Hand-over after the visit to a tree growers' co-operative. Its members want a GPS-guided portal tractor that straddles two rows of nursery trees and sprays the soil between and under them. They now do this by hand with knapsacks.

**Volume and cost:** ten a year, to order, at a build cost of no more than €70,000 each.

**Crop**
- Rows stand 930 mm apart, with trees up to 1.6 m tall.
- Three lanes are sprayed at once: 50 l/ha at 3 to 5 km/h.
- Whatever touches a stem must press with no more than 30 N.
- Blocks planted up to 1.2 m apart are worked with other implements, never sprayed. These weigh up to 500 kg and have category 1 pins (ISO 730).

**Loads**
- 150 l of spray and 15 l of clean water (165 kg), and a 120 kg driver.
- 20 kg of soil and branches on each lane's spraying unit, which must also bear a 2 kN working load.
- Raised, the units clear the ground by 200 mm.

**Driving**
- 18 km/h between fields.
- Climb a 20 % slope laden, and hold there with the engine off.
- Turn within an 8.5 m circle.

**Size**
- Shed doors are 3.4 m high.
- On the road it may be 3.0 m wide.
- The members' trailer carries 2.8 t, with the tanks empty.

**Conditions:** long summer days in dust and chaff, then mud. The driver gets on and off often and needs roll-over protection that will pass a test.

**Standards and supply:** automatic guidance to ISO 10975, slow-vehicle sign to ECE R69, 12 V electrics.

**Our side:** we are a steel fabricator for nursery machines. There is no money for castings or press tools. Our mill takes work 3.5 m long but only 0.6 m high.

## Design

**What the rows and the trailer allow**

Two rows 930 mm apart leave three lanes, and everything that touches the ground must stay in them. Payload is 165 + 120 + 3 × 20 = 345 kg. My allowance for the empty machine is 2.2 t, but adding up the assemblies gives about 2.5 t. I therefore size wheels, brakes and slides for 2.87 t laden, or 28.2 kN.

**Three wheels, one of them steered**

Four wheels in the outer lanes would need two more legs of about 280 kg each, in place of a 200 kg fork. That makes 2.88 t empty, too much for the trailer, and costs a fourth wheel motor. I put one steered wheel in the middle lane, 2.4 m ahead of two side wheels.

With 60° of lock the front corner sweeps a circle of 7.3 m. At 40° it would need 9.0 m.

**The driver sits between the rows**

A seat on top of the portal would start at 2.06 m. The 1.62 m from floor to roof top then makes 3.68 m, too high for the shed. So engine and seat stand in a centre body 520 mm wide, and the floor, 650 mm wide, lies at 1.28 m. A ladder on the left has rungs 265 mm apart, with notched edges that grip a muddy boot.

**Keeping the front wheel down**

The full sprayer hangs 1.4 m behind the side wheels. I estimate the centre of mass 0.58 m ahead of them, so the steered wheel carries 28.2 × 0.58 / 2.4 = 6.8 kN. Ten removable 45 kg weights on the nose give 5.6 kN of that. Without them it would hardly steer.

**Legs that slide**

Each leg hangs on a 120 × 120 × 8 slide in a 160 mm sleeve. In line, the sleeves would meet in the middle and a slide could be only 495 mm long. It would leave its 345 mm sleeve before reaching full track. I set the sleeves one behind the other, so each slide is 970 mm long.

A side wheel carries (28.2 − 6.8) / 2 = 10.7 kN. At full track this acts 1.015 m outside the mouth pads: 10.9 kN m on 116 cm³ is 94 MPa. The wheel also stands up to 595 mm ahead of the slide, and that twist adds 32 MPa of shear. With a brake's 3.6 kN at the ground both combine to 171 MPa against S355's 355; fatigue is to be worked out.

Greased acetal pads, shimmed to the tubes as welded, save boring the sleeves. A 60/30 cylinder pulls 31.8 kN at 150 bar and moves the leg while the tractor rolls. I estimate 6.4 kN of drag on the worst pad; the total must be measured.

**Drive, brakes and steering**

- **Drive:** three bought wheel motors give 1,000 N m each, 1,400 at peak, on a 495 mm tyre radius. That is 6.1 kN of pull, 8.5 at peak. A 20 % slope with 6 % rolling drag needs 7.2 kN. The 33 kW diesel, at about 70 % through the oil, holds peak pull to 2.7 m/s.
- **Brakes:** spring-applied discs of 1,800 N m sit on the motors. The side wheels alone hold 2 × 1,800 / 0.495 = 7.3 kN, against 5.5 kN on the slope.
- **Steering:** the fork turns on a bought slewing ring directly over the tyre's middle. Turning the standing wheel takes about 0.8 × 6.8 kN × 0.085 m = 0.46 kN m. The 50/30 cylinder pulls 18.8 kN on an 80 mm lever at either lock, which is 1.5 kN m.
- **Guidance:** its valve lies parallel to the hand steering, behind an isolating valve that shuts without current. Turning the wheel by hand or leaving the seat drops guidance out.

**Spraying under the branches**

A pinned-on arch carries a lift in each lane. An adjustable arch would need slides and more cylinders. Since spraying happens only at 930 mm, the cost limit decides for one fixed weldment.

Each lift has 300 mm of stroke and pulls 11.5 kN against the 2 kN working load. A stainless hood rides on a skid, and its two wings swing back 45° when a stem pushes them. A spring of 1.75 N/mm gives about 9 N at the rim when spread and 22 N when folded.

Nine nozzles deliver 0.64 to 1.27 l/min between 1 and 4 bar. Three lanes at 50 l/ha need 0.70 at 3 km/h and 1.16 at 5.

**Air in a chaff cloud**

A wall parts the engine bay. Cold air enters ahead of it through two screens of 0.38 m² together, so 0.8 m³/s passes at only 2.1 m/s. They can be brushed off from outside. Warm air leaves through 8 mm louvres, too narrow for a finger to reach belt and fan. By calculation the air takes off 28 kW at a 30 K rise; a long hot day in chaff, on 40 l of diesel, is to be tested.

**Made by saw, laser and brake**

Ten a year pays for no dies. The frame is sawn hollow section and laser-cut plate, mostly S355, welded and painted. Most covers are folded S235, hoods are 304. Only the roof needs a forming tool of its own, a simple one for vacuum-formed ASA.

The finished frame is too tall for our mill. Rails, cross tubes and nose plate are therefore welded first and milled flat, 145 mm high, before the tower goes on. Pin holes are reamed after welding.

**Hoses, assembly and service**

Past the engine, hoses and cables run between the rails on the left, away from the exhaust. Loops take up the track's travel and the fork's swing.

After painting, cooler and engine go in from the right, then the pumps. The complete legs slide into their sleeves, followed by fork, crank, tanks, valves, panels and seat. The roll-over frame is lowered on already fitted out. The sprayer goes on last, with three pins. The oil core swings out for cleaning, and pads and collars have grease nipples.

**Check against the brief**

| Target | Verdict |
|---|---|
| Trees 1.6 m | Met: 1.79 m over the row line, under the leg gussets |
| Rows to 1.2 m | Met: wheel lanes 0.9 to 1.3 m |
| 50 l/ha, 3 to 5 km/h | Rate met by calculation; width missed: on the skid the 80° wing nozzles reach 397 of 465 mm from mid-lane, leaving 136 mm dry under each row; they need fans over 100° |
| 30 N on stems | Not met: 22 N at the rim by calculation, more where a stem touches nearer the wing's pivot, and over 30 N within 22 / 30 = 0.73 of the rim's distance; the wings need springs soft enough for the nearest point to the pivot that a stem can reach, yet able to swing them out; whether one spring does both is to be worked out and tested |
| Payload, 2 kN per unit | Open: on level ground a side tyre carries 10.7 kN of its 12.3 kN, but up 20 % about 11.9 kN, so weigh the machine or fit stronger tyres; a lift pulls 11.5 kN, but its runner and the arch are to be worked out |
| 200 mm clearance | Met: 270 mm under the skid |
| 500 kg implements | Lifting met: each hitch pulls 18.8 kN, sprayer off; 22.5 mm holes take the category 1 pins, but 1.7 m apart, and 2.2 m in 1.2 m rows, not ISO 730's 683 mm, so a hitch frame that adjusts with the legs is needed; as drawn, the implement must bring its own top link; the tractor must get one, its anchor to be worked out |
| 18 km/h | Met: 19.9 km/h in the fast range, on 64 of the pump's 105 l/min |
| 20 % slope | Holding met; climbing takes 7.2 kN, over the rated 6.1, so the motors' time at it is to be worked out, and grip is to be tested |
| 8.5 m circle | Met: 7.3 m |
| 3.4 m high | Met: 3.01 m |
| 3.0 m wide | Met at 2.75 m with the sprayer; at full track the wheel deflectors reach 3.04 m, so the legs must be drawn in for the road |
| 2.8 t | Met on an estimate of 2.5 t; to be weighed |
| Roll-over | Four posts bear about 45 kN sideways by calculation; to be set against the test's energy, then tested |
| ISO 10975, ECE R69, 12 V | Provided for; guidance cut-out to be tested |
| €70,000 | Not costed, and must be before release; served by three wheels, the fixed arch, bought motors and cylinders, and no dies |

Trade-offs, and what stays open:
- The sprayer fits one row spacing, has no legs and comes off by a hoist. Set down, it could topple on someone, so it must get plug-in parking legs, their spread worked out for a full and an empty tank.
- Laden, the machine tips backward at an estimated 0.46 g, so reverse is held to 1 m/s.
- It tips sideways at an estimated 0.52 g, or 0.41 g without the sprayer, so the controller slows it in turns. A limit of 0.25 g on the turn alone, plus 0.20 g from a 20 % cross slope, would still tip the bare tractor, so the 0.25 g must cover turn and slope together, with the slope read from the roll sensor. On such a slope that leaves 0.05 g for the turn. The model below has none of the changes asked for here and in the table, which are softer wing springs, wider wing nozzles, a top link, a hitch frame, parking legs and this slope limit; all hold up its release.
- The legs stand only 80 mm outside the row line, and above 1.5 m the hose guards 35 mm, so wide crowns will brush them; how wide they grow is to be asked of the growers, and the legs may need smooth guards.

design.py (build123d, millimetres) builds the pieces and their assembly, and ends with product, the parts list, where each made piece names the folder of its shop programs. Its other words: bodies: what moves as one, the first standing still; joins: how the copies of a body hold; joints: a tree, each at 0 in the pose drawn; stops: copies that meet at the end of a range; loops: pins that close a linkage; rolls: how it runs on the floor; springs: their two ends; cables: drawn only; order: each copy with the way it comes from, and how far; show: about six seconds of the product at work; along: threaded on before the wire is fixed; carries: the load of its use; yearly: how many are made in a year; spec: the ratings, loads, sizes and flows of such a product; drives: what moves each axis; tools: tool points with their payload; tolerances: datums, sizes and fits that matter, by piece. Part 1 of 6:

FILE: design.py
"""Three-wheeled portal tractor for tree nurseries, with a three-hood row sprayer on its back.
x is to the right, y is forward, z is up; y = 0 is the rear face of the tool arch."""

import math

from build123d import *


# Main sizes
ROW = 930  # lane to lane: lifts, hoods and side wheels
AXLE_Y = 1100
WHEELBASE = 2400
FRONT_Y = AXLE_Y + WHEELBASE
TRACK_RANGE = (-30, 370)  # lanes 900 to 1300 apart, for other tools; this sprayer is built for rows 930 apart
STEER = 60  # to each side
LIFT_RANGE = (-65, 235)
HITCH_RANGE = (-155, 145)
WING_SWING = 45
SIDES = {-1: "left", 1: "right"}
LANES = {-1: "left", 0: "centre", 1: "right"}

# Hollow sections: width, height, wall
RAIL = (60, 120, 5)
POST = (80, 80, 4)
SLEEVE = (160, 160, 10)
SLIDE = (120, 120, 8)
LEG = (100, 200, 8)
UPPER_STUB = (100, 100, 6)
WHEEL_ARM = (100, 80, 8)
FORK_LEG = (120, 80, 8)
ARCH = (100, 100, 5)
KNEE = (70, 70, 5)
GUIDE = (70, 70, 4)
LIFT_SLEEVE = (80, 80, 4)
RUNNER = (50, 50, 4)
HOSE_GUARD = (50, 30, 2)
BRACE = (30, 30, 2)
STILE = (50, 30, 2)
CANOPY = (70, 70, 4)

# Centre frame
RAIL_X, RAIL_Y, RAIL_LOW = 230, (820, FRONT_Y + 450), 1150
RAIL_Z, RAIL_TOP = RAIL_LOW + RAIL[1] / 2, RAIL_LOW + RAIL[1]
BODY_HALF = RAIL_X + RAIL[0] / 2
BAY_Y, BAY_LOW, BAY_LEAN = (1160, 2400), 400, 6  # engine bay; its sides lean in toward the belly
BAY_MID, BAY_LONG = sum(BAY_Y) / 2, BAY_Y[1] - BAY_Y[0]
BELLY_HALF = BODY_HALF - (RAIL_LOW - BAY_LOW) * math.tan(math.radians(BAY_LEAN))
TRAY_T, TRAY_SIDE, BULKHEAD_T, PANEL_T = 5, 60, 8, 1.5
COOLER_WALL_Y, COOLER_WALL_T = 1850, 4  # parts the bay: cold air comes in ahead of it, and all of it passes the cores to the engine behind it
ENGINE_PANEL_Y, FRONT_PANEL_Y = (BAY_Y[0], COOLER_WALL_Y + 1), (COOLER_WALL_Y + 3, BAY_Y[1])
PANEL_SCREW_IN, TRAY_SCREW_UP = 50, 42
LOUVRE, LOUVRE_PITCH, LOUVRES_UP = (180, 8), 210, range(140, 661, 26)  # too narrow for a finger to reach belt and fan, ISO 13857
PANEL_SCREWS = [y for rear, front in (ENGINE_PANEL_Y, FRONT_PANEL_Y) for y in (rear + PANEL_SCREW_IN, front - PANEL_SCREW_IN)]
SUMP_PLUG_Y, TRAY_DRAIN = 1560, 80
# The cooling air comes in through two chaff screens, 0.38 m2 together, at 2.1 m/s; they are brushed off from outside
INTAKE, INTAKE_UP, BULKHEAD_WINDOW, WINDOW_CORNER = (440, 600), 400, [(115, 540), (170, 985)], 50
CHAFF_RIM, CHAFF_FRAME_T, MESH_T = 26, 2, 0.6
BAY_CROSS_Y, CROSS_Y = BAY_Y[1] + BULKHEAD_T + RAIL[0] / 2, (FRONT_Y - 700, FRONT_Y + 220)
TOWER_T, WALL_T, TOOL_EAR_T = 10, 8, 15
TOWER_X, TOWER_Y, TOWER_LOW = BODY_HALF + TOWER_T / 2, (790, 1150), 1172  # the tower plates lap the rails' outer webs and are welded all round
TOOL_EAR_X = BODY_HALF + TOOL_EAR_T / 2
WALL_Y = RAIL_Y[0] - WALL_T
POST_Y, POST_Z, STAY_Z = 440, (350, 1100), (450, 1050)
GUARD_D, GUARD_WALL, GUARD_BEND, GUARD_X, GUARD_LOW, GUARD_TOP = 40, 3, 80, (272, 238), 1040, 1892
GUARD_PATH = [(GUARD_X[0], 0, GUARD_TOP), (GUARD_X[1], 0, 1240), (160, 0, GUARD_LOW), (POST[0] / 2, 0, GUARD_LOW)]
FLOOR_T, FLOOR_HALF, FLOOR_Y = 6, 325, (1185, 2480)
FLOOR_Z = RAIL_TOP + FLOOR_T
BONNET_Y, BONNET_TOP, BONNET_SHOULDER, HOSE_CLAMP_Y = (2540, FRONT_Y + 280), 1505, 45, FRONT_Y - 180
BONNET_MID, BONNET_SCREWS = sum(BONNET_Y) / 2, (BONNET_Y[0] + PANEL_SCREW_IN, HOSE_CLAMP_Y, BONNET_Y[1] - PANEL_SCREW_IN)
DRIVE_HOSE_D, HOSE_CLAMP, HOSE_CLAMP_BORES = 22, (62, 30, 30), (-16, 16)
# The full sprayer hangs 1.4 m behind the side wheels: front weights keep a quarter of the laden machine's weight on the steered one.
# A tool on the side hitches takes 0.3 of its weight off that wheel, so it goes on in the sprayer's place and weighs up to 600 kg.
# The weights hook over the bar above the rails, half of them each side of the keeper; a rod clamps them to it, however thick they are cast
WEIGHT_BAR, WEIGHT_BAR_T, WEIGHTS, WEIGHT_T, WEIGHT_SLOT, WEIGHT_HOOK = (540, 175), 20, 10, 50, 24, (30, 45)
WEIGHT_SEAT_Z, KEEPER_T, WEIGHT_ROD, WEIGHT_ROD_AT, WEIGHT_HOLE = RAIL_LOW + WEIGHT_BAR[1], 10, (16, 580), (80, -210), 20

# Portal and side legs
PORTAL_Z = 1975
SLEEVE_Y = {-1: 505, 1: 695}  # one behind the other, so that both slides can be long
SLEEVE_MOUTH, SLEEVE_TAIL = 345, 480
SLIDE_LONG, PAD_AT = 970, 75  # the tail pads' middle, from the slide's end
# Greased pads, as wide as the slide's flats: their edges take the wheel's twist. Four ride on the slide's tail, where a spigot takes the drag,
# a sunk screw holds each on, and a groove clears the sleeve's seam and spreads the grease
PAD, PAD_CORNER, PAD_SPIGOT, PAD_SPIGOT_H, PAD_FIXING, PAD_SCREW_SUNK, PAD_SPIGOT_PLAY = (140, 88, 7.8), 6, 25, 8, 40, 2, 0.2
PAD_GROOVE = (20, 2)
# Four stay in the sleeve's mouth. A rib across each one's back lies between the sleeve's end and the lip of a keeper, and takes 6.4 kN of drag
# at 18 MPa under the thickest shim; a nipple feeds a groove in its face
MOUTH_PAD, PAD_RIB, MOUTH_SHIM_W, MOUTH_GREASE, MOUTH_GROOVE = (160, *PAD[1:]), (14, 9), 110, (-50, -30), (78, 10, 2)
PAD_RIB_X = PAD[0] - MOUTH_PAD[0] / 2  # from the pad's middle to the sleeve's end
PAD_KEEPER, PAD_KEEPER_T, PAD_KEEPER_LIP, KEEPER_BOLTS, KEEPER_BOLT_IN = (75, 16, 110), 7, 10, (-36, 36), 22
PAD_KEEPER_X = PAD_RIB[0] + PAD_KEEPER_LIP - PAD_KEEPER[0] / 2  # from the sleeve's end to the keeper's middle
SHIM_T = 2  # each pad is shimmed, by 0 to 4, to 0.4 of play across the tubes as they measure after welding, and again as it wears
NIPPLE_X = SLIDE_LONG - PAD_AT  # from the head plate: over the tail pads at the row's own track
LEG_X, LEG_Y, LEG_TOP = 595, 600, 2055
LEG_IN, LEG_OUT, LEG_REAR = LEG_X - LEG[0] / 2, LEG_X + LEG[0] / 2, LEG_Y - LEG[1] / 2
HEAD_T, HEAD_REAR, CAP_T, LEG_CAP_T = 20, 420, 8, 4
HEAD_X = LEG_IN - HEAD_T
STUB_LONG, UPPER_STUB_Z, ARM_SLOPE = 285, 1165, 36
HOSE_BRACKET_Z, HOSE_GUARD_LONG, HOSE_HOLES = 1575, 430, (-45, 0, 45)
HOSE_BRACKET_X, HOSE_BRACKET_T, HOSE_Y, THROTTLE_Z, THROTTLE = 570, 3, LEG_REAR - 35, 1810, ((26, 40), (17, 90))
LEG_CLAMP_Z = (1150, 1600)  # two clamps hold the drive hoses on each leg's front face
DRAIN_D = 10  # under each upright tube that stands on a plate
WORK_LAMP_AT, WORK_LAMP_SCREWS, LAMP_BRACKET_T, JUNCTION_Z, JUNCTION_SCREWS = (695, 520, 1835), (-18, 18), 5, 1440, (-50, 50)
TOOLBOX_Z, TOOLBOX_SCREWS, LOCK_VALVE_X, LOCK_VALVE_SCREWS = 1375, (-90, 90), 735, (-62, 62)

# Wheels: 9.5-22 tyres on wheel motors; sizes along the axle run from the motor's mounting face
TYRE_R, TYRE_W, RIM_R, LUGS = 495, 240, 280, 18
WHEEL_U, DISC_T = 170, 8
MOTOR_PLATE_T, MOTOR_PLATE_R, MOTOR_TONGUE, ARM_SHORT = 15, 170, 330, 130
# Two ribs run from each arm's walls past the motor's bolts, and a cover closes them to a box that carries the wheel's moment
RIB_T, RIB_ROOT, RIB_LONG, RIB_LEVEL, RIB_TOE, ARM_RIB_SLANT, FORK_RIB_SLANT = 8, 300, 370, 250, 15, 15, 13
RIB_COVER_T, RIB_COVER_BORE = 5, 244
PILOT, MOTOR_FLANGE_D, MOTOR_FLANGE_T, MOTOR_PCD, MOTOR_BOLTS = 180, 236, 22, 210, range(40, 360, 40)
MOTOR_D, MOTOR_BACK, MOTOR_PORT_R, MOTOR_PORT_U, SHAFT_D = 170, -125, 100, -100, 60
# The motor's own two taper roller bearings carry the wheel, whose middle lies between them
MOTOR_BEARINGS_U, MOTOR_NOSE, HUB_FACE = (50, 175), 188, 205
# Each motor's disc brake holds 1800 N m: the side wheels alone hold the laden machine on 25 %, and all three stop it at 0.39 g
BRAKE_LONG, BRAKE_PORT_U, BRAKE_PCD, BRAKE_BOLTS = 55, -150, 140, [22.5 + 45 * n for n in range(8)]  # class 10.9
HUB_FLANGE_D, HUB_FLANGE_T, HUB_PILOT, HUB_PILOT_H = 175, 16, 93.9, 10
STUD_D, STUD_LONG, STUD_PCD, STUD_ANGLES = 14, 35, 140, range(0, 360, 72)  # wheel face: 5 x M14 x 1.5 on 140, centre bore 94
WHEEL_NUT_COLLAR, WHEEL_NUT_H = (34, 6), 20
LOWER_STUB_Z = TYRE_R + (AXLE_Y - LEG_REAR - SLIDE[0]) * math.tan(math.radians(ARM_SLOPE))
LEG_LOW = LOWER_STUB_Z - SLIDE[1] / 2
MUDGUARD_R, MUDGUARD_T, MUDGUARD_ARC, MUDGUARD_SCREWS = 545, 1.5, (30, 190), (90, 250)
MUDGUARD_SIDE_U, MUDGUARD_FRONT_U = (-55, 345), (20, 320)
MUDGUARD_STAYS, STAY_W, STAY_T = (50, 115, 180), 40, 6
DEFLECTOR_STAY, DEFLECTOR_T = (125, 580), 1.5
FRONT_STAY_Y = FORK_LEG[0] / 2 + RIB_ROOT * math.tan(math.radians(FORK_RIB_SLANT)) + RIB_T / math.cos(math.radians(FORK_RIB_SLANT))  # it starts on a rib

# Steering
NOSE_T, RING_H, RING_STEP, CROWN_T = 25, 50, 8, 25
RING_SEAT, RING_SEAT_PLAY, CROWN_D, CROWN_SEAT_D = 3, 0.1, 290, 266  # both seats are milled after welding, flat to 0.1, and centre their rings
NOSE_TOOLING, CROWN_TOOLING = [(x, y) for x in (-170, 170) for y in (-170, 170)], [(50, -40), (50, 40), (-150, -60), (-150, 60)]  # holes for the mill's fixture
RING_OD, RING_SPLIT, RING_ID, OUTER_PCD, INNER_PCD = 340, 256, 180, 300, 210
OUTER_BOLTS, CROWN_BOLTS, CRANK_BOLTS = range(0, 360, 45), range(15, 360, 30), range(60, 241, 30)  # class 10.9, on bare faces
DOUBLER_T, DOUBLER_X, DOUBLER_BOLTS = 20, 50, range(135, 226, 30)  # it thickens the crown from the leg to the four nearest bolts
RING_TOP = RAIL_LOW - NOSE_T + RING_SEAT
CROWN_Z = RING_TOP - RING_H - CROWN_T + RING_SEAT
CRANK_R, CRANK_Z, CRANK_T, CRANK_DISC, CRANK_BLOCK = 160, 1192, 20, 122, (135, 58)
CRANK_BLOCK_W, CRANK_RING_OD, CRANK_RING_ID, CRANK_RING_H = 50, 240, 166, CRANK_Z - RING_TOP + RING_STEP
CRANK_PILOT, CRANK_DOWEL, CRANK_DOWELS = (RING_ID - 0.1, 5), (16, 40), (135, 315)  # the dowels' holes are reamed through crank and ring together
STEER_ANCHOR_X = CRANK_R * math.cos(math.radians(STEER))  # the same lever at both locks; the cylinder's stroke ends are the stops
SENSOR_ARM_T, SENSOR_ARM_BOLTS, SENSOR_SCREWS, MAGNET_H = 6, (-20, 20), (-28, 28), 12

# Cylinders: bore, rod, stroke, closed length, tube, pin, eye, eye width, neck, base, piston, gland, port
LIFT_RAM = (40, 25, 300, 475, 50, 20, 40, 25, 24, 18, 32, 65, 13.2)
STEER_RAM = (50, 30, 280, 485, 60, 25, 50, 35, 29, 22, 40, 73, 16.7)
SHORT_RAM = (50, 30, 300, 505, 60, 25, 50, 35, 29, 22, 40, 73, 16.7)
LONG_RAM = (60, 30, 400, 605, 70, 25, 50, 35, 29, 22, 40, 73, 16.7)
# Pins: shank, grip, head, head height, flats, thread, thread length
BIG_PIN = (24.8, 56.2, 38, 10, 32, 20, 30)
CRANK_PIN = (24.8, 66.2, 38, 10, 32, 20, 30)
SMALL_PIN = (19.8, 46.2, 30, 8, 24, 16, 25)
FLAT_LAND = 2
PIN_PLAY = 0.2  # the lugs' holes are reamed in line after welding
LUG_T, LUG_GAP, LUG_H = 10, 36, 45
SMALL_LUG_T, SMALL_LUG_GAP = 10, 26
ARCH_LUG_T, ARCH_LUG_GAP, ARCH_LUG_H = 15, 26, 60  # the forks leave 5.5 a side for the error of two weldments; washers, as they fit, fill it
TRACK_RAM_Z = PORTAL_Z + SLEEVE[1] / 2 + LUG_H

# Side hitches
HITCH_X, HITCH_GUIDE_Z, HITCH_PIN_Z, HITCH_RUNNER = 885, (540, 1215), 1080, 1000
HITCH_Y = LEG_REAR - GUIDE[1] / 2
YOKE_X, YOKE_Z, YOKE_DEEP, YOKE_T = (760, 945), (200, 385), 145, 10
HITCH_BORE = 22.5  # for a category 1 hitch pin, ISO 730
RUNNER_CAP_T, PORT_ELBOW = 4, (24, 62)  # the elbow stands so far off the port, and its ferrule ends so far along

# Tool arch
ARCH_Z, ARCH_X, SHOULDER_RUN = 2050, 814, 220
ARCH_Y = ARCH[1] / 2
ARCH_LEG_LOW, FOOT_Z, FOOT_BOLT_Z = 1208, (740, 995), (790, 945)
KNEE_RUN, KNEE_DROP = ROW - ARCH_X, ARCH_LEG_LOW - FOOT_Z[1] - 2 * CAP_T
ARCH_PIN_Y, LOWER_PIN_Z, TONGUE_SLOT = ARCH[1] + ARCH_LUG_H, 1055, (31, 25.3)
SPACER_D, SPACER_WALL = 20, 3  # welded through the hollow sections that bolts clamp
LAMP_BOX, LAMP_BOX_X, LAMP_BOX_Z, LAMP_BOX_T = (168, 310, 50), 885, 1362, 5
TAIL_LAMP_UP, TAIL_LAMP_SCREWS, TAIL_LAMP_GRIP, REFLECTOR_UP, REFLECTOR_SCREWS = 85, (-42, 42), 36, -135, (32, 100)
HOLDER_X, HOLDER_Y, HOLDER_H, HOLDER_T, HOLDER_SCREWS = (-510, -370), 80, 90, 3, (-480, -400)  # the hoses hang in it when the sprayer is off
SIGN_AT, SIGN_SCREWS, SIGN_BAR, SIGN_BAR_UP, SIGN_T = (-846, 1533), (115, 268), (40, 20, 260), 45, 2

# Tanks and cradle
CRADLE_X, CRADLE_T, CRADLE_BOLT_X, CRADLE_BOLT_Z = 268, 12, 205, (2025, 2075)
HOOP_D, HOOP_WALL, HOOP_BEND, HOOP_Z, HOOP_REAR = 40, 3, 90, 2215, -602
HOOP_PATH = [(-CRADLE_X, -CRADLE_T, 0), (-CRADLE_X, HOOP_REAR, 0), (CRADLE_X, HOOP_REAR, 0), (CRADLE_X, -CRADLE_T, 0)]
BOW_Z, BOW_REAR, BOW_BEND, BEARER = 1945, -330, 70, (60, 8)
BOW_PATH = [(0, -CRADLE_T, HOOP_Z - HOOP_D), (0, BOW_REAR, HOOP_Z - HOOP_D), (0, BOW_REAR, BOW_Z), (0, -CRADLE_T, BOW_Z)]
BEARER_Y, TANK_SCREWS = -190, (-140, 140)
TANK_LOW, TANK_TOP, TANK_Y = BOW_Z + HOOP_D / 2 + BEARER[1], 2552, -315
TANK_DEEP, TANK_BELLY_Y = 600, (-264, 280)  # above and below the hoop: 150 l and room to spare
TANK_ELBOW, ELBOW_H, ELBOW_DOWN, ELBOW_SPOUT = (-140, -470), 66, 25, 45
RETURN_ELBOW, RETURN_ELBOW_H, TANK_DRAIN = (-185, -330), 45, (70, -400)
CAN, CAN_LOW, CARRIER_T, STRAP_Z, STRAP = (256, 170, 385), 1922, 4, (2003, 2243), (30, 2)
CARRIER_Y = HOOP_REAR - HOOP_D / 2
VALVE_BAR_X, VALVE_BAR_LOW, SUCTION_Z = -72, 1730, 1857
SUCTION_SCREWS, SPRAY_PUMP_Z, SPRAY_PUMP_SCREWS, SECTION_VALVES_Z, SECTION_VALVE_SCREWS = (-35, 35), 1890, (-60, 60), 1790, (-80, 80)
TIE_X, TIE_LEG_Z, TIE_CENTRE_Z = 520, 1650, 1340
SPRAY_HOSE_D, SPRAY_TIE_AT, SUCTION_HOSE_D, SUCTION_TIE_AT = 18, (788, -14, 1365), 24, (-308, -550, 2215)

# Hood lifts
LIFT_Y, LIFT_GUIDE_Z, RUNNER_TOP = -215, (583, 1048), 1100
COLLAR_LONG, COLLAR_FLANGE, COLLAR_PLAY, COLLAR_SLIP = 36, 6, 1.6, 1.6  # room for the tubes' tolerance, bow and paint; two screws reach through the guide into each collar
COLLAR_CORNER, COLLAR_SEAM = 6, (10, 2)  # a flute, front and back, clears the guide's seam
COLLAR_GREASE, COLLAR_GREASE_D = 14, 8  # beside its screw a nipple greases each collar
LIFT_SLEEVE_Z, SET_BOLT_Z, SET_BOSS = (775, 955), (810, 935), (25, 15)  # two set bolts clamp the guide in its sleeve, at the height that the crop wants
SLEEVE_OFF = (LIFT_SLEEVE[0] - GUIDE[0]) / 2 - LIFT_SLEEVE[2]
CHEEK_T, LIFT_RAM_Y = 6, -125
DECK_Z, DECK_T, SHOE_T, SHOE_LUG_H = 320, 3, 15, 40
SHOE_Z = DECK_Z + DECK_T + SHOE_T
LIFT_PIN_Z = SHOE_Z + SHOE_LUG_H + LIFT_RAM[3] + LIFT_RANGE[1]
SHOE_HALF, SHOE_BOLTS = 65, [(x, y) for x in (-48, 48) for y in (-205, -115)]  # ahead of and behind the skid's leg, through hood bar and deck
LANCE_Y, LANCE_D, LANCE_Z, LANCE_TAP, LANCE_BLOCK = -380, 20, (195, 490), 28, (40, 40, 96)

# Hoods; the wing's sizes run from its pivot
DECK_HALF, DECK_Y, BOW_SLOPE, BOW_LONG, BOW_NOSE = 220, (-260, -65), 25, 320, 60
PIVOT, HOOD_BAR_HALF, HOOD_BAR_Y, HOOD_BAR_T = (190, -130), 212, (-180, -108), 8  # the bar under the deck carries pivots and stops
HOOD_BAR_Z, HOOD_TONGUE_Y = DECK_Z - HOOD_BAR_T, (-235, -95)
# The skid meets the ground 34 before the nozzle does. Its long, flat ramp pushes the hood up from well ahead of the runner:
# on soil of friction 0.5 the greased collars (0.1; dry, 0.25) would lock at 0.4. A keel backs the ramp
SKID, SKID_Z, SKID_Y, SKID_RAMP, SKID_TAIL = (60, 5), 35, (-200, -20), (350, 15), (45, 35)  # ramp and tail: so long, and so many degrees
SKID_LEG, SKID_LEG_Y, KEEL_T, KEEL_H = (40, 60, 3), -160, 4, 160
WING_T, WING_TOP, WING_FOLD, WING_FLAP = 1.5, 274, 68, 186
WING_OUTLINE = [(-20, -75), (-20, -170), (180, -170), (180, -115), (40, -12)]
WING_ARM_T, WING_SCREWS, WING_NOZZLE = 6, [(75, -70), (125, -116)], (50, -135)
STOP_R, STOP_ANGLE, STOP_D, STOP_Z = 48, 225, 20, WING_TOP + 1
BUFFER, BUFFER_GLUE, BUFFER_PLAY = (40, 30), 0.1, 2  # a sleeve on the stop pin catches the wing as it snaps back; the slot's sides stay clear of it
# The springs lie across the hood. Their lengths are taken inside the hooks: 1.75 N/mm give 44 N spread and 110 N folded, which are 9 and 22 N
# at the wing's rim; the hooks then bear 590 MPa
SPRING_WIRE, SPRING_OD, SPRING_COILS, SPRING_FREE, SPRING_FITTED = 3, 28, 26, 123, 148
SPRING_LEVER, SPRING_ANGLE, SPRING_UP = 50, 90 + WING_SWING / 2, 20
SPRING_Z, SPRING_POST_T, SPRING_EYE, SPRING_EAR = DECK_Z - SPRING_UP, 4, 6, 16
WING_HUB_D, WING_HUB_LONG = 35, 20
SINTERED_BUSH_FLANGED_BORE = 20  # shaft diameter
SINTERED_BUSH_FLANGED_OD = 26  # outside diameter
SINTERED_BUSH_FLANGED_L = 20  # length in all, flange included
SINTERED_BUSH_FLANGED_FLANGE = 32  # flange diameter
SINTERED_BUSH_FLANGED_T = 3  # flange thickness
SINTERED_BUSH_FLANGED_CH = 0.6  # chamfers
WING_HUB_Z = WING_TOP - 3
PIVOT_HEAD, PIVOT_THREAD = (30, HOOD_BAR_Z - WING_HUB_Z - WING_HUB_LONG - 0.5), (12, 21)  # diameter and length
PIVOT_JOURNAL = (SINTERED_BUSH_FLANGED_BORE - 0.06, WING_HUB_LONG + SINTERED_BUSH_FLANGED_T + 0.5)

# Oil tank, valves and electrics
OIL_HALF, OIL_FOOT, OIL_Z, OIL_KNEE, OIL_T, OIL_REAR = 150, 92, (1115, 1720), 1310, 3, 485
OIL_FRONT_T, OIL_SOCKET_Z, OIL_SOCKET = 4, 1200, (40, 4, 45)
OIL_LONG = WALL_Y - OIL_FRONT_T - OIL_REAR - OIL_T
OIL_MID = OIL_REAR + OIL_T + OIL_LONG / 2
OIL_BOLTS, OIL_MOUTH, OIL_MOUTH_SCREWS = [(x, z) for x in (-180, 180) for z in (1380, 1660)], (72, 70, 60), (-44, 44)
OIL_FLANGE, DRAIN_Z, DRAIN_BOSS = (84, 116, 10), 1133, (25, 15)  # the tank's top closes the flanges' threads from below
OIL_FLANGE_Z = OIL_Z[1] + OIL_FLANGE[2]
OIL_NECK, OIL_NECK_AT = (70, 3, 100), (-35, 1670)  # two mitred tubes bring the filler out from under the sleeves
BANK_SHELF_X, BANK_SHELF_Z, BANK_T, BANK_Y, BANK_SCREWS = (310, 690), 2158, 8, 520, (-165, 165)
SPOOL_X, LIFT_SPOOLS, TRACK_SPOOLS, HITCH_SPOOLS = range(-133, 60, 31), {-1: 0, 0: 1, 1: 2}, {-1: 3, 1: 4}, {-1: 5, 1: 6}
DRIVER_BOX, DRIVER_BOX_Z, DRIVER_BOX_SCREWS = (380, 120, 60), 770, (-202, 202)
BOARD, BOARD_HOLES, BOARD_UP = (130, 90, 1.6), [(x, y) for x in (-60, 60) for y in (-40, 40)], 10
GLAND_Y, GLAND_UP, GLAND_OUT = (-32, 32), 32, 14
LID_SCREWS = [(x, y) for x in (-180, 180) for y in (-50, 50)]
# Units on the tower wall and on the floor: place, and half the distance between their two screws
WALL_UNITS = {"Flow divider": ((0, 1760), 115), "Steering valve": ((-90, 1520), 75), "Pressure filter": ((125, 1560), 48)}
CONTROLLER_Y = 1660
FLOOR_UNITS = {"Battery": ((0, 1460), 188), "Fuse box": ((-140, CONTROLLER_Y), 95), "Drive controller": ((0, CONTROLLER_Y), 95), "Guidance controller": ((140, CONTROLLER_Y), 95),
               "Brake pedal": ((75, 2072), 60)}
HORN_X, HORN_SCREWS = 125, (-42, 42)  # on the front cross tube

# Ways for hoses and cables, each with a rubber edge: diameter or width, and places
WALL_WAY, WALL_WAYS = 50, [(-180, 1820), (180, 1820)]
BULKHEAD_WAY, BULKHEAD_WAYS = 80, [(-150, 1090), (150, 1090)]
SEAT_SLOT, SEAT_SLOT_AT, CONSOLE_SLOT = (200, 36), (-90, 1792), (240, 100)
COOLER_SLOT, COOLER_SLOT_AT, COOLER_WAY = (210, 96), (-88, 1206), 60
COOLER_WAYS = {"top": (-80, 1104), "bottom": (-70, 586), "air": (-172, 1104)}
SMALL_WAY, SEAT_LEAD_Y, DESK_LEAD_AT, GROMMET_LIP = 20, 1803, (195, 280), 3

# Power unit
CRANKSHAFT_Z, FLYWHEEL_Y, MOUNT_D, MOUNT_H = 700, 1230, 60, 60
MOUNT_Z = BAY_LOW + TRAY_T + MOUNT_H
ENGINE_MOUNTS = [(x, y) for x in (-105, 105) for y in (1380, 1740)]
FAN_Z, FAN_D, FAN_HOLE = CRANKSHAFT_Z + 120, 360, 380
# Water core 390 x 460: 0.8 m3/s of air at 4.5 m/s take 28 kW with a rise of 30 K. The oil core stands ahead of it, and swings forward on two hinges to be cleaned
COOLER_HALF, COOLER_Z, COOLER_Y, OIL_CORE, OIL_CORE_Y = 195, (560, 1130), 1950, (300, 45, 400), 2020
SHROUD_Z, COOLER_CAP_X, HATCH_D = (622, 1068), 120, 120
OIL_CORE_X, OIL_HINGE, OIL_HINGE_Z = 10, (-148, OIL_CORE_Y + OIL_CORE[1] / 2), (FAN_Z - 160, FAN_Z + 120)
COOLER_BOLTS = [(x, z) for x in (-172, 172) for z in (645, 1045)]
FUEL_TANK, FUEL_Y, FUEL_STRAPS, FUEL_WAIST, FUEL_CAP, FUEL_BEARER, FUEL_SCREW_X = (420, 560, 205), FRONT_Y - 320, (-150, 150), 3, (-70, -40, 80), (50, 8), 236
FUEL_Z = RAIL_TOP + FUEL_BEARER[1]
# The exhaust goes up behind the seat and blows to the rear, 2.7 m above the crop's soil
STACK_X, STACK_Y, STACK_D, STACK_WALL, STACK_BEND, STACK_HOLE = 110, 1255, 45, 2, 135, 90
STUB_Z, BELLOWS_Z, STACK_Z, STACK_LEAN, STACK_TAIL = (1040, 1092), (1068, 1245), (1215, 2490), 65, 470
STACK_PATH = [(0, 0, STACK_Z[0]), (0, 0, STACK_Z[1]), (0, -STACK_TAIL * math.sin(math.radians(STACK_LEAN)), STACK_Z[1] + STACK_TAIL * math.cos(math.radians(STACK_LEAN)))]
STACK_STAY_D, STACK_STAYS, STACK_GUARD, STACK_GUARD_T, STACK_GUARD_FOOT = 25, (1500, 2280), (104, 98), 1.5, 28
# The lower stay is bolted fast. The upper one slides in a slot, with 0.5 of play under its washer, as the hot pipe grows by 5
STAY_SPIGOT, STAY_SLOT, STAY_SLOT_UP = (14, 2.5), (26, 14.5), 3
COWL_LONG, GUARD_VENT = STACK_TAIL - 20, (60, 8)  # the guard runs on as a cowl over the bend and the tail
PUMP_FLANGE_T, PUMP_LONG, SAE5_PCD, SAE_B, SAE_A, COUPLING_PCD = 14, 250, 333.4, (101.6, 146), (82.55, 106.4), 222.25
ENGINE_BOLTS = [22.5 + 45 * n for n in range(8)]  # in the housing, SAE J617 No. 5, and in the flywheel, SAE J620 7.5

# Driver's place
SEAT_BOX_Y, SEAT_BOX_HALF, SEAT_BOX_H, BOX_T, BOX_FOOT, BOX_SCREW_X = (1365, 1825), 228, 330, 3, 40, 130
SEAT_Y, SEAT_SCREWS = 1625, [(x, y) for x in (-110, 110) for y in (-130, 130)]
CONSOLE_Y, CONSOLE_HALF, CONSOLE_H, CONSOLE_SLOPE = (2175, 2385), 160, 600, 20
CONSOLE_LIP = 45
CONSOLE_DESK = {"wheel": (0, 0), "key": (-120, -70), "lights": (120, -70), "hazard": (120, 0), "road": (-120, 0)}
ORBITROL, ENCODER_T = (76, 140), 24
# Roll-over frame: four posts of 8.8 kN m each bear 45 kN sideways; their feet are screwed to pads on the rails
CANOPY_Y, CANOPY_TOP = (1240, 2450), 2883
FOOT_PLATE, FOOT_BOLTS = (120, 160, 20), [(x, y) for x in (-40, 40) for y in (-57, 57)]  # class 10.9
CANOPY_LOW, CANOPY_Z = RAIL_TOP + 2 * FOOT_PLATE[2], CANOPY_TOP - CANOPY[0] / 2
# A screen between the rear posts shields the driver from the tower's hoses
SCREEN_Y, SCREEN_Z, SCREEN_T, SCREEN_SCREWS = CANOPY_Y[0] - CANOPY[1] / 2, (1335, 2400), 2, range(1380, 2400, 325)
# The desk on the right posts holds what the hand must find at once, clear of the wheel, and is that side's guard rail
SIDE_DESK, SIDE_DESK_Z = (106, 1240, 50), 1990
SIDE_DESK_X = RAIL_X + (CANOPY[0] + SIDE_DESK[0]) / 2
SIDE_DESK_Y = {"lever": 1850, "stop": 1965, "parking": 2035, "throttle": 2125, "display": 2250}
SWITCH_HOLE, LEVER_HOLE, LEVER_SCREWS, DISPLAY_SCREWS = 22.3, 45, (-40, 40), (-30, 30)
GRAB_D, GRAB_WALL, GRAB_BEND, GRAB_OUT, GRAB_Z = 25, 2, 50, 85, (1450, 2200)
GRAB_PATH = [(0, 0, GRAB_Z[0]), (0, -GRAB_OUT, GRAB_Z[0]), (0, -GRAB_OUT, GRAB_Z[1]), (0, 0, GRAB_Z[1])]
ROOF_BAR, ROOF_BAR_Y, ROOF_SCREW_X = (50, 10, 680), (1560, 2160), 310
ROOF, ROOF_Y, ROOF_WALL, ROOF_CORNER, ROOF_EDGE, ROOF_CROWN, ROOF_DRAFT, ROOF_SLOPE = (1080, 1420, 154), 1860, 3.4, 120, 35, 18, 4, 12
ROOF_IN = CANOPY_TOP + ROOF_BAR[1]
BEACON_Y, ANTENNA_Y, ROOF_UNIT_SCREWS, ROOF_LEAD_HOLE = 1420, 1960, (-35, 35), 12
ROOF_SCREW_HOLE = 11  # under large washers, tightened to 6 N m, so that the roof can grow in the sun
MIRROR_X, MIRROR_Z, MIRROR, MIRROR_ARM_D, MIRROR_ARM_Z, MIRROR_ARM_BEND = 842, 2650, (175, 345, 50), 18, 2680, 36
MIRROR_BRACKET, MIRROR_BRACKET_Z, MIRROR_SCREWS = (50, 8), (2550, 2700), (2572, 2635)
MIRROR_ARM_PATH = [(RAIL_X + CANOPY[0] / 2 + MIRROR_BRACKET[1], 0, MIRROR_ARM_Z), (MIRROR_X, 0, MIRROR_ARM_Z), (MIRROR_X, 0, MIRROR_ARM_Z - 130)]
LADDER_X, LADDER_Y, LADDER_LOW, RUNG_Z = -295, (1960, 2290), 430, (480, 745, 1010)
LADDER_PLATE, LADDER_BOLTS = (60, 130, 10), (-45, 45)
RUNG_H, RUNG_T, RUNG_NOTCH, RUNG_PITCH, TOE_HOLE = 35, 3, (14, 6), 28, (260, 125)  # notched edges grip a muddy boot; the panel's holes give it over 150 of room
TOE_Y, TOE_BOX, TOE_BOX_X, TOE_BOX_Z = 2140, (268, 662), -168, 801  # the box shuts the holes off from the cooling air

# Fasteners by thread: across flats, head height, nut height, height over the locking ring; coarse pitch; clearance hole
HEXAGON = {5: (8, 3.5, 4.7, 6.2), 6: (10, 4, 5.2, 7), 8: (13, 5.3, 6.8, 9.2), 10: (16, 6.4, 8.4, 11.4), 12: (18, 7.5, 10.8, 14.4), 14: (21, 8.8, 12.8, 12.8), 16: (24, 10, 14.8, 19.6), 20: (30, 12.5, 18, 24)}
PITCH = {3: 0.5, 4: 0.7, 5: 0.8, 6: 1, 8: 1.25, 10: 1.5, 12: 1.75, 14: 2, 16: 2, 20: 2.5}
CLEAR = {3: 3.2, 4: 4.5, 5: 5.5, 6: 6.6, 8: 9, 10: 11, 12: 13.5, 14: 15.5}
WASHERS = {8: (8.4, 24, 2), 12: (13, 24, 2.5), 16: (17, 30, 3), 24: (25, 44, 4)}  # ISO 7093 and ISO 7089: bore, outside, thickness
SUNK_HEAD = 13.44  # ISO 10642 M6
G38_PITCH = 1.337  # pipe thread G3/8, ISO 228
EAR_T = 4  # screw ears of bought units

EDGE, SMALL_EDGE = 1, 0.5  # chamfers of turned and milled pieces

X, Y, Z = Vector(1, 0, 0), Vector(0, 1, 0), Vector(0, 0, 1)
CUT = Mode.SUBTRACT


# Features, each added to the piece that is being built

def sin(degrees):
    return math.sin(math.radians(degrees))


def cos(degrees):
    return math.cos(math.radians(degrees))


def tan(degrees):
    return math.tan(math.radians(degrees))


def relief(thread):
    """Diameter and width of the groove behind a turned thread."""
    return thread - 1.5 * PITCH[thread], 2 * PITCH[thread]


def around(pcd, angles, z=0):
    return [(pcd / 2 * cos(a), pcd / 2 * sin(a), z) for a in angles]


def outline(points, plane=Plane.XY):
    """A closed sketch through (x, y) corners; a third number rounds that corner."""
    with BuildSketch() as sketch:
        clockwise = sum(a[0] * b[1] - a[1] * b[0] for a, b in zip(points, points[1:] + points[:1])) < 0
        Polygon(*[p[:2] for p in (points[::-1] if clockwise else points)], align=None)
        for x, y, *radius in points:
            if radius:
                fillet(sketch.vertices().sort_by_distance((x, y, 0))[0], radius[0])
    return plane * sketch.sketch


def mirrored(half):
    """The corners of an outline that is symmetric about x = 0, from its right half."""
    return half + [(-x, *rest) for x, *rest in half[::-1] if x]


def plate(points, thick, plane=Plane.XY, mode=Mode.ADD):
    extrude(outline(points, plane), amount=thick, dir=plane.z_dir, mode=mode)


def slab(x, y, z, corner=0, mode=Mode.ADD):
    """A block between two x, two y and two z, with round upright corners."""
    radius = (corner,) if corner else ()
    plate([(x[0], y[0], *radius), (x[1], y[0], *radius), (x[1], y[1], *radius), (x[0], y[1], *radius)], z[1] - z[0], Plane.XY.offset(z[0]), mode)


def cushion(x, y, z, radius, mode=Mode.ADD):
    """A block with all its edges rounded."""
    with BuildPart() as block:
        slab(x, y, z)
        fillet(block.edges(), radius)
    add(block.part, mode=mode)


def both(size):
    return (-size / 2, size / 2)


def boss(points, way, d, long, mode=Mode.ADD):
    with Locations(*[Plane(origin=Vector(*p), z_dir=way) for p in points]):
        Cylinder(d / 2, long, align=(Align.CENTER, Align.CENTER, Align.MIN), mode=mode)


def holes(points, way, d, deep):
    boss(points, way, d, deep, CUT)


def hexagon(flats, z, high):
    with BuildSketch(Plane.XY.offset(z)) as sketch:
        RegularPolygon(flats / 2, 6, major_radius=False)
    extrude(sketch.sketch, amount=high)


def turned(profile):
    """Revolves (radius, z) corners about z."""
    revolve(outline(profile, Plane.XZ), Axis.Z)


def tube(section, long, start=0, end=0):
    """A hollow section along z from 0; a mitre moves its end by tan(mitre) * x."""
    wide, high, wall = section
    with BuildSketch(Plane.XY.offset(-wide * bool(start))) as sketch:
        RectangleRounded(wide, high, 2 * wall)
        RectangleRounded(wide - 2 * wall, high - 2 * wall, wall, mode=CUT)
    extrude(sketch.sketch, amount=long + wide * (bool(start) + bool(end)))
    if start:
        split(bisect_by=Plane(origin=(0, 0, 0), z_dir=(-sin(start), 0, cos(start))), keep=Keep.TOP)
    if end:
        split(bisect_by=Plane(origin=(0, 0, long), z_dir=(-sin(end), 0, cos(end))), keep=Keep.BOTTOM)


def bent(path, radius, d, wall=0):
    """Round tube, or rod, bent along straights."""
    with BuildLine() as line:
        FilletPolyline(*path, radius=radius)
    with BuildSketch(Plane(origin=path[0], z_dir=Vector(path[1]) - Vector(path[0]))) as sketch:
        Circle(d / 2)
        if wall:
            Circle(d / 2 - wall, mode=CUT)
    sweep(sketch.sketch, path=line.wire())


def bend_radius(thick):
    return thick if thick < 3 else 2 * thick


def folded(face, thick, long, radius=0):
    """Sheet folded about z, centred on z = 0: face runs along one side, and the metal lies to its left."""
    radius = radius or bend_radius(thick)
    ways = [(Vector(*b) - Vector(*a)).normalized() for a, b in zip(face, face[1:])]
    near, far = [], []
    for point, come, go in zip(face, ways[:1] + ways, ways + ways[-1:]):
        other = Vector(*point) + Z.cross(come + go) * (thick / (1 + come.dot(go)))
        turn = come.cross(go).Z
        radii = [(), ()] if abs(turn) < 1e-6 else [(radius + thick,), (radius,)][::1 if turn > 0 else -1]
        near.append((*point, *radii[0]))
        far.append((other.X, other.Y, *radii[1]))
    plate(near + far[::-1], long, Plane.XY.offset(-long / 2))


def flange(base, a, b, angle, thick, rim):
    """Folds a flange down from the edge a to b of a sheet that lies on the plane base, to the left of that edge.
    rim: the flange's free corners, along the edge from a and out from the bend. Returns the flange's own plane."""
    radius = bend_radius(thick)
    start, stop = base.from_local_coords(a), base.from_local_coords(b)
    along, long = (stop - start).normalized(), (stop - start).length
    out, pivot = along.cross(base.z_dir), start - base.z_dir * radius
    bend = outline([(0, 0), (long, 0), (long, thick), (0, thick)], Plane(origin=start, x_dir=along, z_dir=out))
    revolve(bend, Axis(pivot, along), angle)
    normal = base.z_dir * cos(angle) + out * sin(angle)
    plane = Plane(origin=pivot + normal * radius, x_dir=along, z_dir=normal)
    plate([(0, 0), *[(u, -v, *r) for u, v, *r in rim], (long, 0)], thick, plane)
    return plane


def vents(centres, long, wide, plane, thick):
    with BuildSketch(plane) as sketch:
        with Locations(*centres):
            SlotOverall(long, wide)
    extrude(sketch.sketch, amount=thick, both=True, mode=CUT)


def eared(size, reach, screw):
    """A unit's case on z = 0, with a screw ear at x = -reach and at x = reach."""
    slab(both(size[0]), both(size[1]), (0, size[2]), min(size[:2]) / 12)
    slab(both(2 * reach + 3 * screw), both(3.5 * screw), (0, EAR_T), screw)
    holes([(-reach, 0), (reach, 0)], Z, CLEAR[screw], EAR_T)


def eye(d, t, high, foot, nose):
    """A lug on y = 0 with its pin hole at y = high."""
    plate(mirrored([(foot / 2, 0), (nose, high)]), t)
    boss([(0, high)], Z, 2 * nose, t)
    holes([(0, high)], Z, d + PIN_PLAY, t)


# Centre frame

def make_floor_rail():
    with BuildPart() as rail:
        tube(RAIL, RAIL_Y[1] - RAIL_Y[0])
        holes([(RAIL[0] / 2, 0, y - RAIL_Y[0]) for y in (*PANEL_SCREWS, *BONNET_SCREWS)], -X, 6, RAIL[2])
        holes([(FUEL_SCREW_X - RAIL_X, -RAIL[1] / 2, FUEL_Y + y - RAIL_Y[0]) for y in FUEL_STRAPS], Y, 6, RAIL[1])  # the lower ones drain the rail
    return rail.part


def make_cross_tube():
    with BuildPart() as cross:
        tube(RAIL, 2 * RAIL_X - RAIL[0])
        holes([(0, RAIL[1] / 2, RAIL_X - RAIL[0] / 2 + x) for x in (*SENSOR_ARM_BOLTS, *[HORN_X + x for x in HORN_SCREWS])], -Y, 6, RAIL[2])
    return cross.part


def make_weight_bar():
    with BuildPart() as bar:
        slab(both(WEIGHT_BAR[0]), both(WEIGHT_BAR[1]), (0, WEIGHT_BAR_T), 8)
    return bar.part


def make_weight_keeper():
    """Welded to the bar's back, it reaches under the bar to the rod; the origin is the bar's rear top edge."""
    (x, y), under = WEIGHT_ROD_AT, -WEIGHT_BAR[1] - 1
    with BuildPart() as keeper:
        plate([(0, -70), (0, under), (x + 30, under, 25), (x + 30, y - 30, 25), (-45, y - 30, 40), (-45, -110, 30), (-15, -70)], KEEPER_T)
        holes([WEIGHT_ROD_AT], Z, WEIGHT_HOLE, KEEPER_T)
    return keeper.part


def make_tower_plate():
    (_, left), (right, front) = ([SLEEVE_Y[s] + y for y in both(SLEEVE[0])] for s in SIDES)
    seat, top, edge = PORTAL_Z - SLEEVE[1] / 2, 2040, POST_Y + GUARD_D / 2
    with BuildPart() as tower:
        plate([(TOWER_Y[0], TOWER_LOW, 30), (TOWER_Y[1], TOWER_LOW, 30), (TOWER_Y[1], 1400, 60), (front + 70, top, 20), (front, top), (front, seat), (right, seat), (right, top), (left, top), (left, seat),
               (edge, seat), (edge, 1640, 60)], TOWER_T)
        holes([(950, 1500)], Z, 220, TOWER_T)  # hand holes to the valves
        holes([(640, 1750)], Z, 140, TOWER_T)
    return tower.part


def make_tool_ear():
    rear, nose = SLEEVE_Y[-1] - SLEEVE[0] / 2, ARCH_PIN_Y - 45
    with BuildPart() as ear:
        plate([(rear, PORTAL_Z - 65), (rear, PORTAL_Z + 70), (rear - 50, ARCH_Z + 45, 30), (nose, ARCH_Z + 45, 40), (nose, ARCH_Z - 45, 40), (rear - 30, PORTAL_Z - 65, 30)], TOOL_EAR_T)
        holes([(ARCH_PIN_Y, ARCH_Z)], Z, BIG_PIN[0] + PIN_PLAY, TOOL_EAR_T)
    return ear.part


def make_tower_wall():
    with BuildPart() as wall:
        plate(mirrored([(BODY_HALF, RAIL_LOW, 12), (BODY_HALF, 1880)]), WALL_T)
        holes(OIL_BOLTS, Z, 8, WALL_T)
        holes([(x + s * reach, z) for (x, z), reach in WALL_UNITS.values() for s in SIDES], Z, 8, WALL_T)
        holes([(0, OIL_SOCKET_Z)], Z, OIL_SOCKET[0] + 10, WALL_T)
        holes(WALL_WAYS, Z, WALL_WAY, WALL_T)
        slab(both(240), (1270, 1430), (0, WALL_T), 50, CUT)  # a window saves weight
    return wall.part


def bulkhead_window(grow, corner):
    """The corners of the bulkhead's window, so much larger all round."""
    (x0, z0), (x1, z1) = BULKHEAD_WINDOW
    return mirrored([(x0 + grow, z0 - grow, corner), (x1 + grow, z1 + grow, corner)])


def front_screen_screws():
    (x0, z0), (x1, z1) = BULKHEAD_WINDOW
    return mirrored([(x0 + 5, z0 - 5), ((x0 + x1 + CHAFF_RIM) / 2, (z0 + z1) / 2), (x1 + 5, z1 + 5)])


def make_bulkhead():
    with BuildPart() as bulkhead:
        plate(mirrored([(BELLY_HALF - 1, BAY_LOW, 15), (BODY_HALF - 1, RAIL_LOW)]), BULKHEAD_T)
        plate(bulkhead_window(0, WINDOW_CORNER), BULKHEAD_T, mode=CUT)
        holes(BULKHEAD_WAYS, Z, BULKHEAD_WAY, BULKHEAD_T)
        holes(front_screen_screws(), Z, 6, BULKHEAD_T)
    return bulkhead.part


def make_front_screen_frame():
    with BuildPart() as frame:
        plate(bulkhead_window(CHAFF_RIM, 20), CHAFF_FRAME_T)
        plate(bulkhead_window(0, WINDOW_CORNER), CHAFF_FRAME_T, mode=CUT)
        holes(front_screen_screws(), Z, CLEAR[6], CHAFF_FRAME_T)
    return frame.part


def make_cooler_wall():
    tongue = RAIL_X - RAIL[0] / 2
    floor = BAY_LOW + TRAY_T
    half = lambda z: BELLY_HALF + (z - BAY_LOW) * tan(BAY_LEAN)
    lip = BAY_LOW + TRAY_SIDE + 4
    with BuildPart() as wall:
        plate(mirrored([(half(floor) - TRAY_T - 14, floor), (half(floor + 16) - TRAY_T - 1, floor + 16), (half(lip) - TRAY_T - 1, lip), (half(lip) - 1, lip), (BODY_HALF - 1, RAIL_LOW),
                        (tongue - 0.5, RAIL_LOW), (tongue - 0.5, RAIL_TOP - 2)]), COOLER_WALL_T)
        holes([(0, FAN_Z)], Z, FAN_HOLE, COOLER_WALL_T)
        holes(COOLER_WAYS.values(), Z, COOLER_WAY, COOLER_WALL_T)
        holes(COOLER_BOLTS, Z, CLEAR[8], COOLER_WALL_T)
        vents([COOLER_SLOT_AT], *COOLER_SLOT, Plane.XY, COOLER_WALL_T)
    return wall.part


def bay_side(s, up):
    """The point of the bay's leaning side that lies so far up it."""
    return (s * (BELLY_HALF + up * sin(BAY_LEAN)), BAY_LOW + up * cos(BAY_LEAN))

def make_belly_tray():
    with BuildPart() as tray:
        folded([bay_side(-1, TRAY_SIDE), bay_side(-1, 0), bay_side(1, 0), bay_side(1, TRAY_SIDE)], TRAY_T, BAY_LONG, 10)
        for s in SIDES:
            holes([(*bay_side(s, TRAY_SCREW_UP), BAY_MID - y) for y in PANEL_SCREWS], Vector(-s * cos(BAY_LEAN), sin(BAY_LEAN)), 6, TRAY_T)
        holes([(x, BAY_LOW, BAY_MID - y) for x, y in ENGINE_MOUNTS], Y, CLEAR[10], TRAY_T)
        holes([(0, BAY_LOW, BAY_MID - y) for y in (SUMP_PLUG_Y, COOLER_Y)], Y, TRAY_DRAIN, TRAY_T)  # under the sump's plug and the radiator's cock
    return tray.part


def panel(span):
    """A side panel, centred on its span; returns the plane of its leaning part."""
    out, long = Vector(cos(BAY_LEAN), -sin(BAY_LEAN)), span[1] - span[0]
    screws = both(long - 2 * PANEL_SCREW_IN)
    folded([(BODY_HALF, RAIL_Z + 25), (BODY_HALF, RAIL_LOW), bay_side(1, 20)], PANEL_T, long)
    holes([(BODY_HALF, RAIL_Z, y) for y in screws], X, CLEAR[6], PANEL_T)
    holes([(*bay_side(1, TRAY_SCREW_UP), y) for y in screws], out, CLEAR[6], PANEL_T)
    return Plane(origin=bay_side(1, 0), x_dir=-Z, z_dir=out)


def make_side_panel():
    with BuildPart() as sheet:
        side = panel(ENGINE_PANEL_Y)
        vents([(n * LOUVRE_PITCH, up) for n in (-1, 0, 1) for up in LOUVRES_UP], *LOUVRE, side, PANEL_T)  # warm air out
    return sheet.part


def side_screen_screws():
    x, y = ((size + CHAFF_RIM) / 2 for size in INTAKE)
    return mirrored([(0, -y), (x - 8, 8 - y), (x, 0), (x - 8, y - 8), (0, y)])


def make_intake_panel():
    with BuildPart() as sheet:
        side = panel(FRONT_PANEL_Y).shift_origin(Vector(*bay_side(1, INTAKE_UP)))
        with BuildSketch(side) as window:
            RectangleRounded(*INTAKE, WINDOW_CORNER)  # cold air in
        extrude(window.sketch, amount=PANEL_T, mode=CUT)
        holes([side.from_local_coords(p) for p in side_screen_screws()], side.z_dir, CLEAR[6], PANEL_T)
    return sheet.part


def make_side_screen_frame():
    wide, high = INTAKE
    with BuildPart() as frame:
        slab(both(wide + 2 * CHAFF_RIM), both(high + 2 * CHAFF_RIM), (0, CHAFF_FRAME_T), 20)
        for s in SIDES:
            slab(both(wide), sorted((s * CHAFF_RIM / 2, s * high / 2)), (0, CHAFF_FRAME_T), WINDOW_CORNER, CUT)
        holes(side_screen_screws(), Z, CLEAR[6], CHAFF_FRAME_T)
    return frame.part


def make_step_panel():
    (wide, high), middle = TOE_HOLE, sum(FRONT_PANEL_Y) / 2 - TOE_Y
    with BuildPart() as sheet:
        side = panel(FRONT_PANEL_Y)
        with BuildSketch(side) as toes:
            with Locations(*[(middle, (z - 8 - BAY_LOW) / cos(BAY_LEAN) + high / 2) for z in RUNG_Z]):
                RectangleRounded(wide, high, 25)
        extrude(toes.sketch, amount=PANEL_T, both=True, mode=CUT)
    return sheet.part


def make_toe_box():
    """Its back stands upright, and its four flanges reach to the leaning panel."""
    r = bend_radius(PANEL_T)
    corners = [Vector(x * (TOE_BOX[0] / 2 - r), y * (TOE_BOX[1] / 2 - r)) for x, y in ((-1, -1), (1, -1), (1, 1), (-1, 1))]
    deep = lambda up: BELLY_HALF + (TOE_BOX_Z + up - BAY_LOW) * tan(BAY_LEAN) + TOE_BOX_X - r
    with BuildPart() as box:
        plate([(c.X, c.Y) for c in corners], PANEL_T)
        for a, b in zip(corners, corners[1:] + corners[:1]):
            along = (b - a).normalized()
            a, b, low = a + along / 2, b - along / 2, min(0, -along.X * (r + PANEL_T))
            flange(Plane.XY, a, b, 90, PANEL_T, [(0, deep(a.Y + low)), ((b - a).length, deep(b.Y + low))])
    return box.part


def make_rear_post():
    with BuildPart() as post:
        tube(POST, POST_Z[1] - POST_Z[0])
        holes([(POST[0] / 2, 0, DRIVER_BOX_Z + z - POST_Z[0]) for z in DRIVER_BOX_SCREWS], -X, 6, POST[2])
        drain = GUARD_LOW - GUARD_D / 2 + GUARD_WALL + DRAIN_D / 2  # the rear guards drain into the post, which is open below
        holes([(POST[0] / 2, 0, drain - POST_Z[0])], -X, DRAIN_D, POST[0])
    return post.part


def make_post_stay():
    with BuildPart() as stay:
        tube(POST, BAY_Y[0] - BULKHEAD_T - POST_Y - POST[1] / 2)
    return stay.part


def make_post_cap():
    with BuildPart() as cap:
        slab(both(POST[0]), both(POST[1]), (0, CAP_T), 2 * POST[2])
    return cap.part


def make_tool_tongue():
    with BuildPart() as tongue:
        reach = POST_Y - POST[1] / 2 - ARCH_PIN_Y
        eye(BIG_PIN[0], TOOL_EAR_T, reach, 90, 40)
        vents([(0, reach)], *TONGUE_SLOT, Plane.XY, TOOL_EAR_T)  # takes up the error of the two weldments
    return tongue.part


def make_rear_guard():
    with BuildPart() as guard:
        bent(GUARD_PATH, GUARD_BEND, GUARD_D, GUARD_WALL)
    return guard.part


def make_sleeve():
    with BuildPart() as sleeve:
        tube(SLEEVE, SLEEVE_MOUTH + SLEEVE_TAIL)
        for out in (X, Y, -X, -Y):
            face = out * (SLEEVE[0] / 2)
            holes([face + Z.cross(out) * across + Z * KEEPER_BOLT_IN for across in KEEPER_BOLTS], -out, 10, SLEEVE[2])
            holes([face - Z.cross(out) * MOUTH_GREASE[1] + Z * (PAD_RIB_X - MOUTH_GREASE[0]), face + Z * (SLEEVE_MOUTH - HEAD_X + NIPPLE_X)], -out, 6, SLEEVE[2])
    return sleeve.part


def make_ram_lug():
    with BuildPart() as lug:
        eye(BIG_PIN[0], LUG_T, LUG_H, 60, 27)
    return lug.part


def make_nose_plate():
    with BuildPart() as nose:
        slab(both(2 * BODY_HALF - 20), (-200, CROSS_Y[1] - FRONT_Y + 20), (0, NOSE_T), 30)
        holes([(0, 0)], Z, RING_SPLIT, NOSE_T)
        holes([(0, 0)], Z, RING_OD + RING_SEAT_PLAY, RING_SEAT)
        holes(around(OUTER_PCD, OUTER_BOLTS), Z, 14, NOSE_T)
        holes(NOSE_TOOLING, Z, CLEAR[6], NOSE_T)
    return nose.part


def box_screws(span):
    return [(s * BOX_SCREW_X, y) for s in SIDES for y in (span[0] - BOX_FOOT / 2 - 5, span[1] + BOX_FOOT / 2 + 5)]


def floor_screws(unit):
    (x, y), reach = FLOOR_UNITS[unit]
    return [(x, y + s * reach) if y == CONTROLLER_Y else (x + s * reach, y) for s in SIDES]


def make_floor():
    inner, rear, front = RAIL_X - FOOT_PLATE[0] / 2 - 2, CANOPY_Y[0] + FOOT_PLATE[1] / 2 + 2, CANOPY_Y[1] - FOOT_PLATE[1] / 2 - 2
    with BuildPart() as floor:
        plate(mirrored([(inner, FLOOR_Y[0], 8), (inner, rear), (FLOOR_HALF, rear, 15), (FLOOR_HALF, front, 15), (inner, front), (inner, FLOOR_Y[1], 8)]), FLOOR_T)
        holes([(LADDER_X, y + dy) for y in LADDER_Y for dy in LADDER_BOLTS], Z, CLEAR[10], FLOOR_T)
        holes(box_screws(SEAT_BOX_Y) + box_screws(CONSOLE_Y), Z, 6, FLOOR_T)
        holes([p for unit in FLOOR_UNITS for p in floor_screws(unit)], Z, 6, FLOOR_T)
        holes([FLOOR_UNITS["Brake pedal"][0]], Z, 16, FLOOR_T)
        holes([(STACK_X, STACK_Y)], Z, STACK_HOLE, FLOOR_T)
        holes([(COOLER_CAP_X, COOLER_Y)], Z, HATCH_D, FLOOR_T)
        vents([SEAT_SLOT_AT], *SEAT_SLOT, Plane.XY, FLOOR_T)
        vents([(0, sum(CONSOLE_Y) / 2)], *CONSOLE_SLOT, Plane.XY, FLOOR_T)
    return floor.part


def make_canopy_pad():
    with BuildPart() as pad:
        slab(both(FOOT_PLATE[0]), both(FOOT_PLATE[1]), (0, FOOT_PLATE[2]), 12)
        holes(FOOT_BOLTS, Z, 14, FOOT_PLATE[2])
    return pad.part


def make_fuel_bearer():
    with BuildPart() as bearer:
        slab(both(2 * BODY_HALF - 10), both(FUEL_BEARER[0]), (0, FUEL_BEARER[1]), 6)
        holes([(s * FUEL_SCREW_X, 0) for s in SIDES], Z, CLEAR[6], FUEL_BEARER[1])
    return bearer.part


def make_fuel_strap():
    half, high = FUEL_TANK[0] / 2 - FUEL_WAIST, FUEL_TANK[2] - FUEL_WAIST
    with BuildPart() as strap:
        folded(mirrored([(FUEL_SCREW_X + 16, 0), (half, 0), (half, high)])[::-1], STRAP[1], STRAP[0], 8)
        holes([(s * FUEL_SCREW_X, 0) for s in SIDES], Y, CLEAR[6], STRAP[1])
    return strap.part


def bonnet_section():
    return mirrored([(BODY_HALF, RAIL_Z - 25), (BODY_HALF, BONNET_TOP - BONNET_SHOULDER), (BODY_HALF - BONNET_SHOULDER, BONNET_TOP)])


def make_bonnet():
    with BuildPart() as bonnet:
        folded(bonnet_section()[::-1], PANEL_T, BONNET_Y[1] - BONNET_Y[0])
        for s in SIDES:
            holes([(s * BODY_HALF, RAIL_Z, BONNET_MID - y) for y in BONNET_SCREWS], s * X, CLEAR[6], PANEL_T)
        holes([(FUEL_CAP[0], BONNET_TOP, BONNET_MID - FUEL_Y - FUEL_CAP[1])], Y, FUEL_CAP[2] + 10, PANEL_T)
    return bonnet.part


def make_bonnet_end():
    with BuildPart() as end:
        plate([(x, z, PANEL_T) if z > RAIL_TOP else (x, RAIL_TOP + 2) for x, z in bonnet_section()], PANEL_T)
    return end.part


def make_bank_shelf():
    low, wide = PORTAL_Z + SLEEVE[1] / 2, BANK_SHELF_X[1] - BANK_SHELF_X[0]
    with BuildPart() as shelf:
        folded([(-48, low), (-48, BANK_SHELF_Z), (70, BANK_SHELF_Z)], BANK_T, wide, 12)
        foot = SLEEVE_TAIL - BANK_SHELF_X[0] - 20 - wide / 2
        slab((-70, -32), (low, BANK_SHELF_Z + BANK_T), (foot, wide / 2), mode=CUT)  # the right leg's head passes under here
        holes([(0, BANK_SHELF_Z, x) for x in BANK_SCREWS], Y, 8, BANK_T)
    return shelf.part


# Oil tank

def oil_section():
    return [(0, OIL_Z[0]), (OIL_FOOT, OIL_Z[0]), (OIL_HALF, OIL_KNEE), (OIL_HALF, OIL_Z[1]), (0, OIL_Z[1])]


def make_oil_tank_half():
    x, y, d = OIL_MOUTH
    with BuildPart() as half:
        folded(oil_section(), OIL_T, OIL_LONG)
        holes([(x, OIL_Z[1], y)], -Y, d, OIL_T)
    return half.part


def make_oil_flange():
    with BuildPart() as pad:
        slab(both(OIL_FLANGE[0]), both(OIL_FLANGE[1]), (0, OIL_FLANGE[2]), 15)
        holes([(0, 0)], Z, OIL_MOUTH[2], OIL_FLANGE[2])
        holes([(0, y) for y in OIL_MOUTH_SCREWS], Z, 6, OIL_FLANGE[2])
    return pad.part


def make_drain_boss():
    with BuildPart() as drain:
        boss([(0, 0)], Z, *DRAIN_BOSS)
        holes([(0, 0)], Z, 12, DRAIN_BOSS[1])
    return drain.part


def make_oil_tank_end():
    with BuildPart() as end:
        plate(mirrored([(x, z, bend_radius(OIL_T) + OIL_T) for x, z in oil_section()[1:-1]]), OIL_T)
        holes([OIL_NECK_AT], Z, OIL_NECK[0] - 2 * OIL_NECK[1], OIL_T)
    return end.part
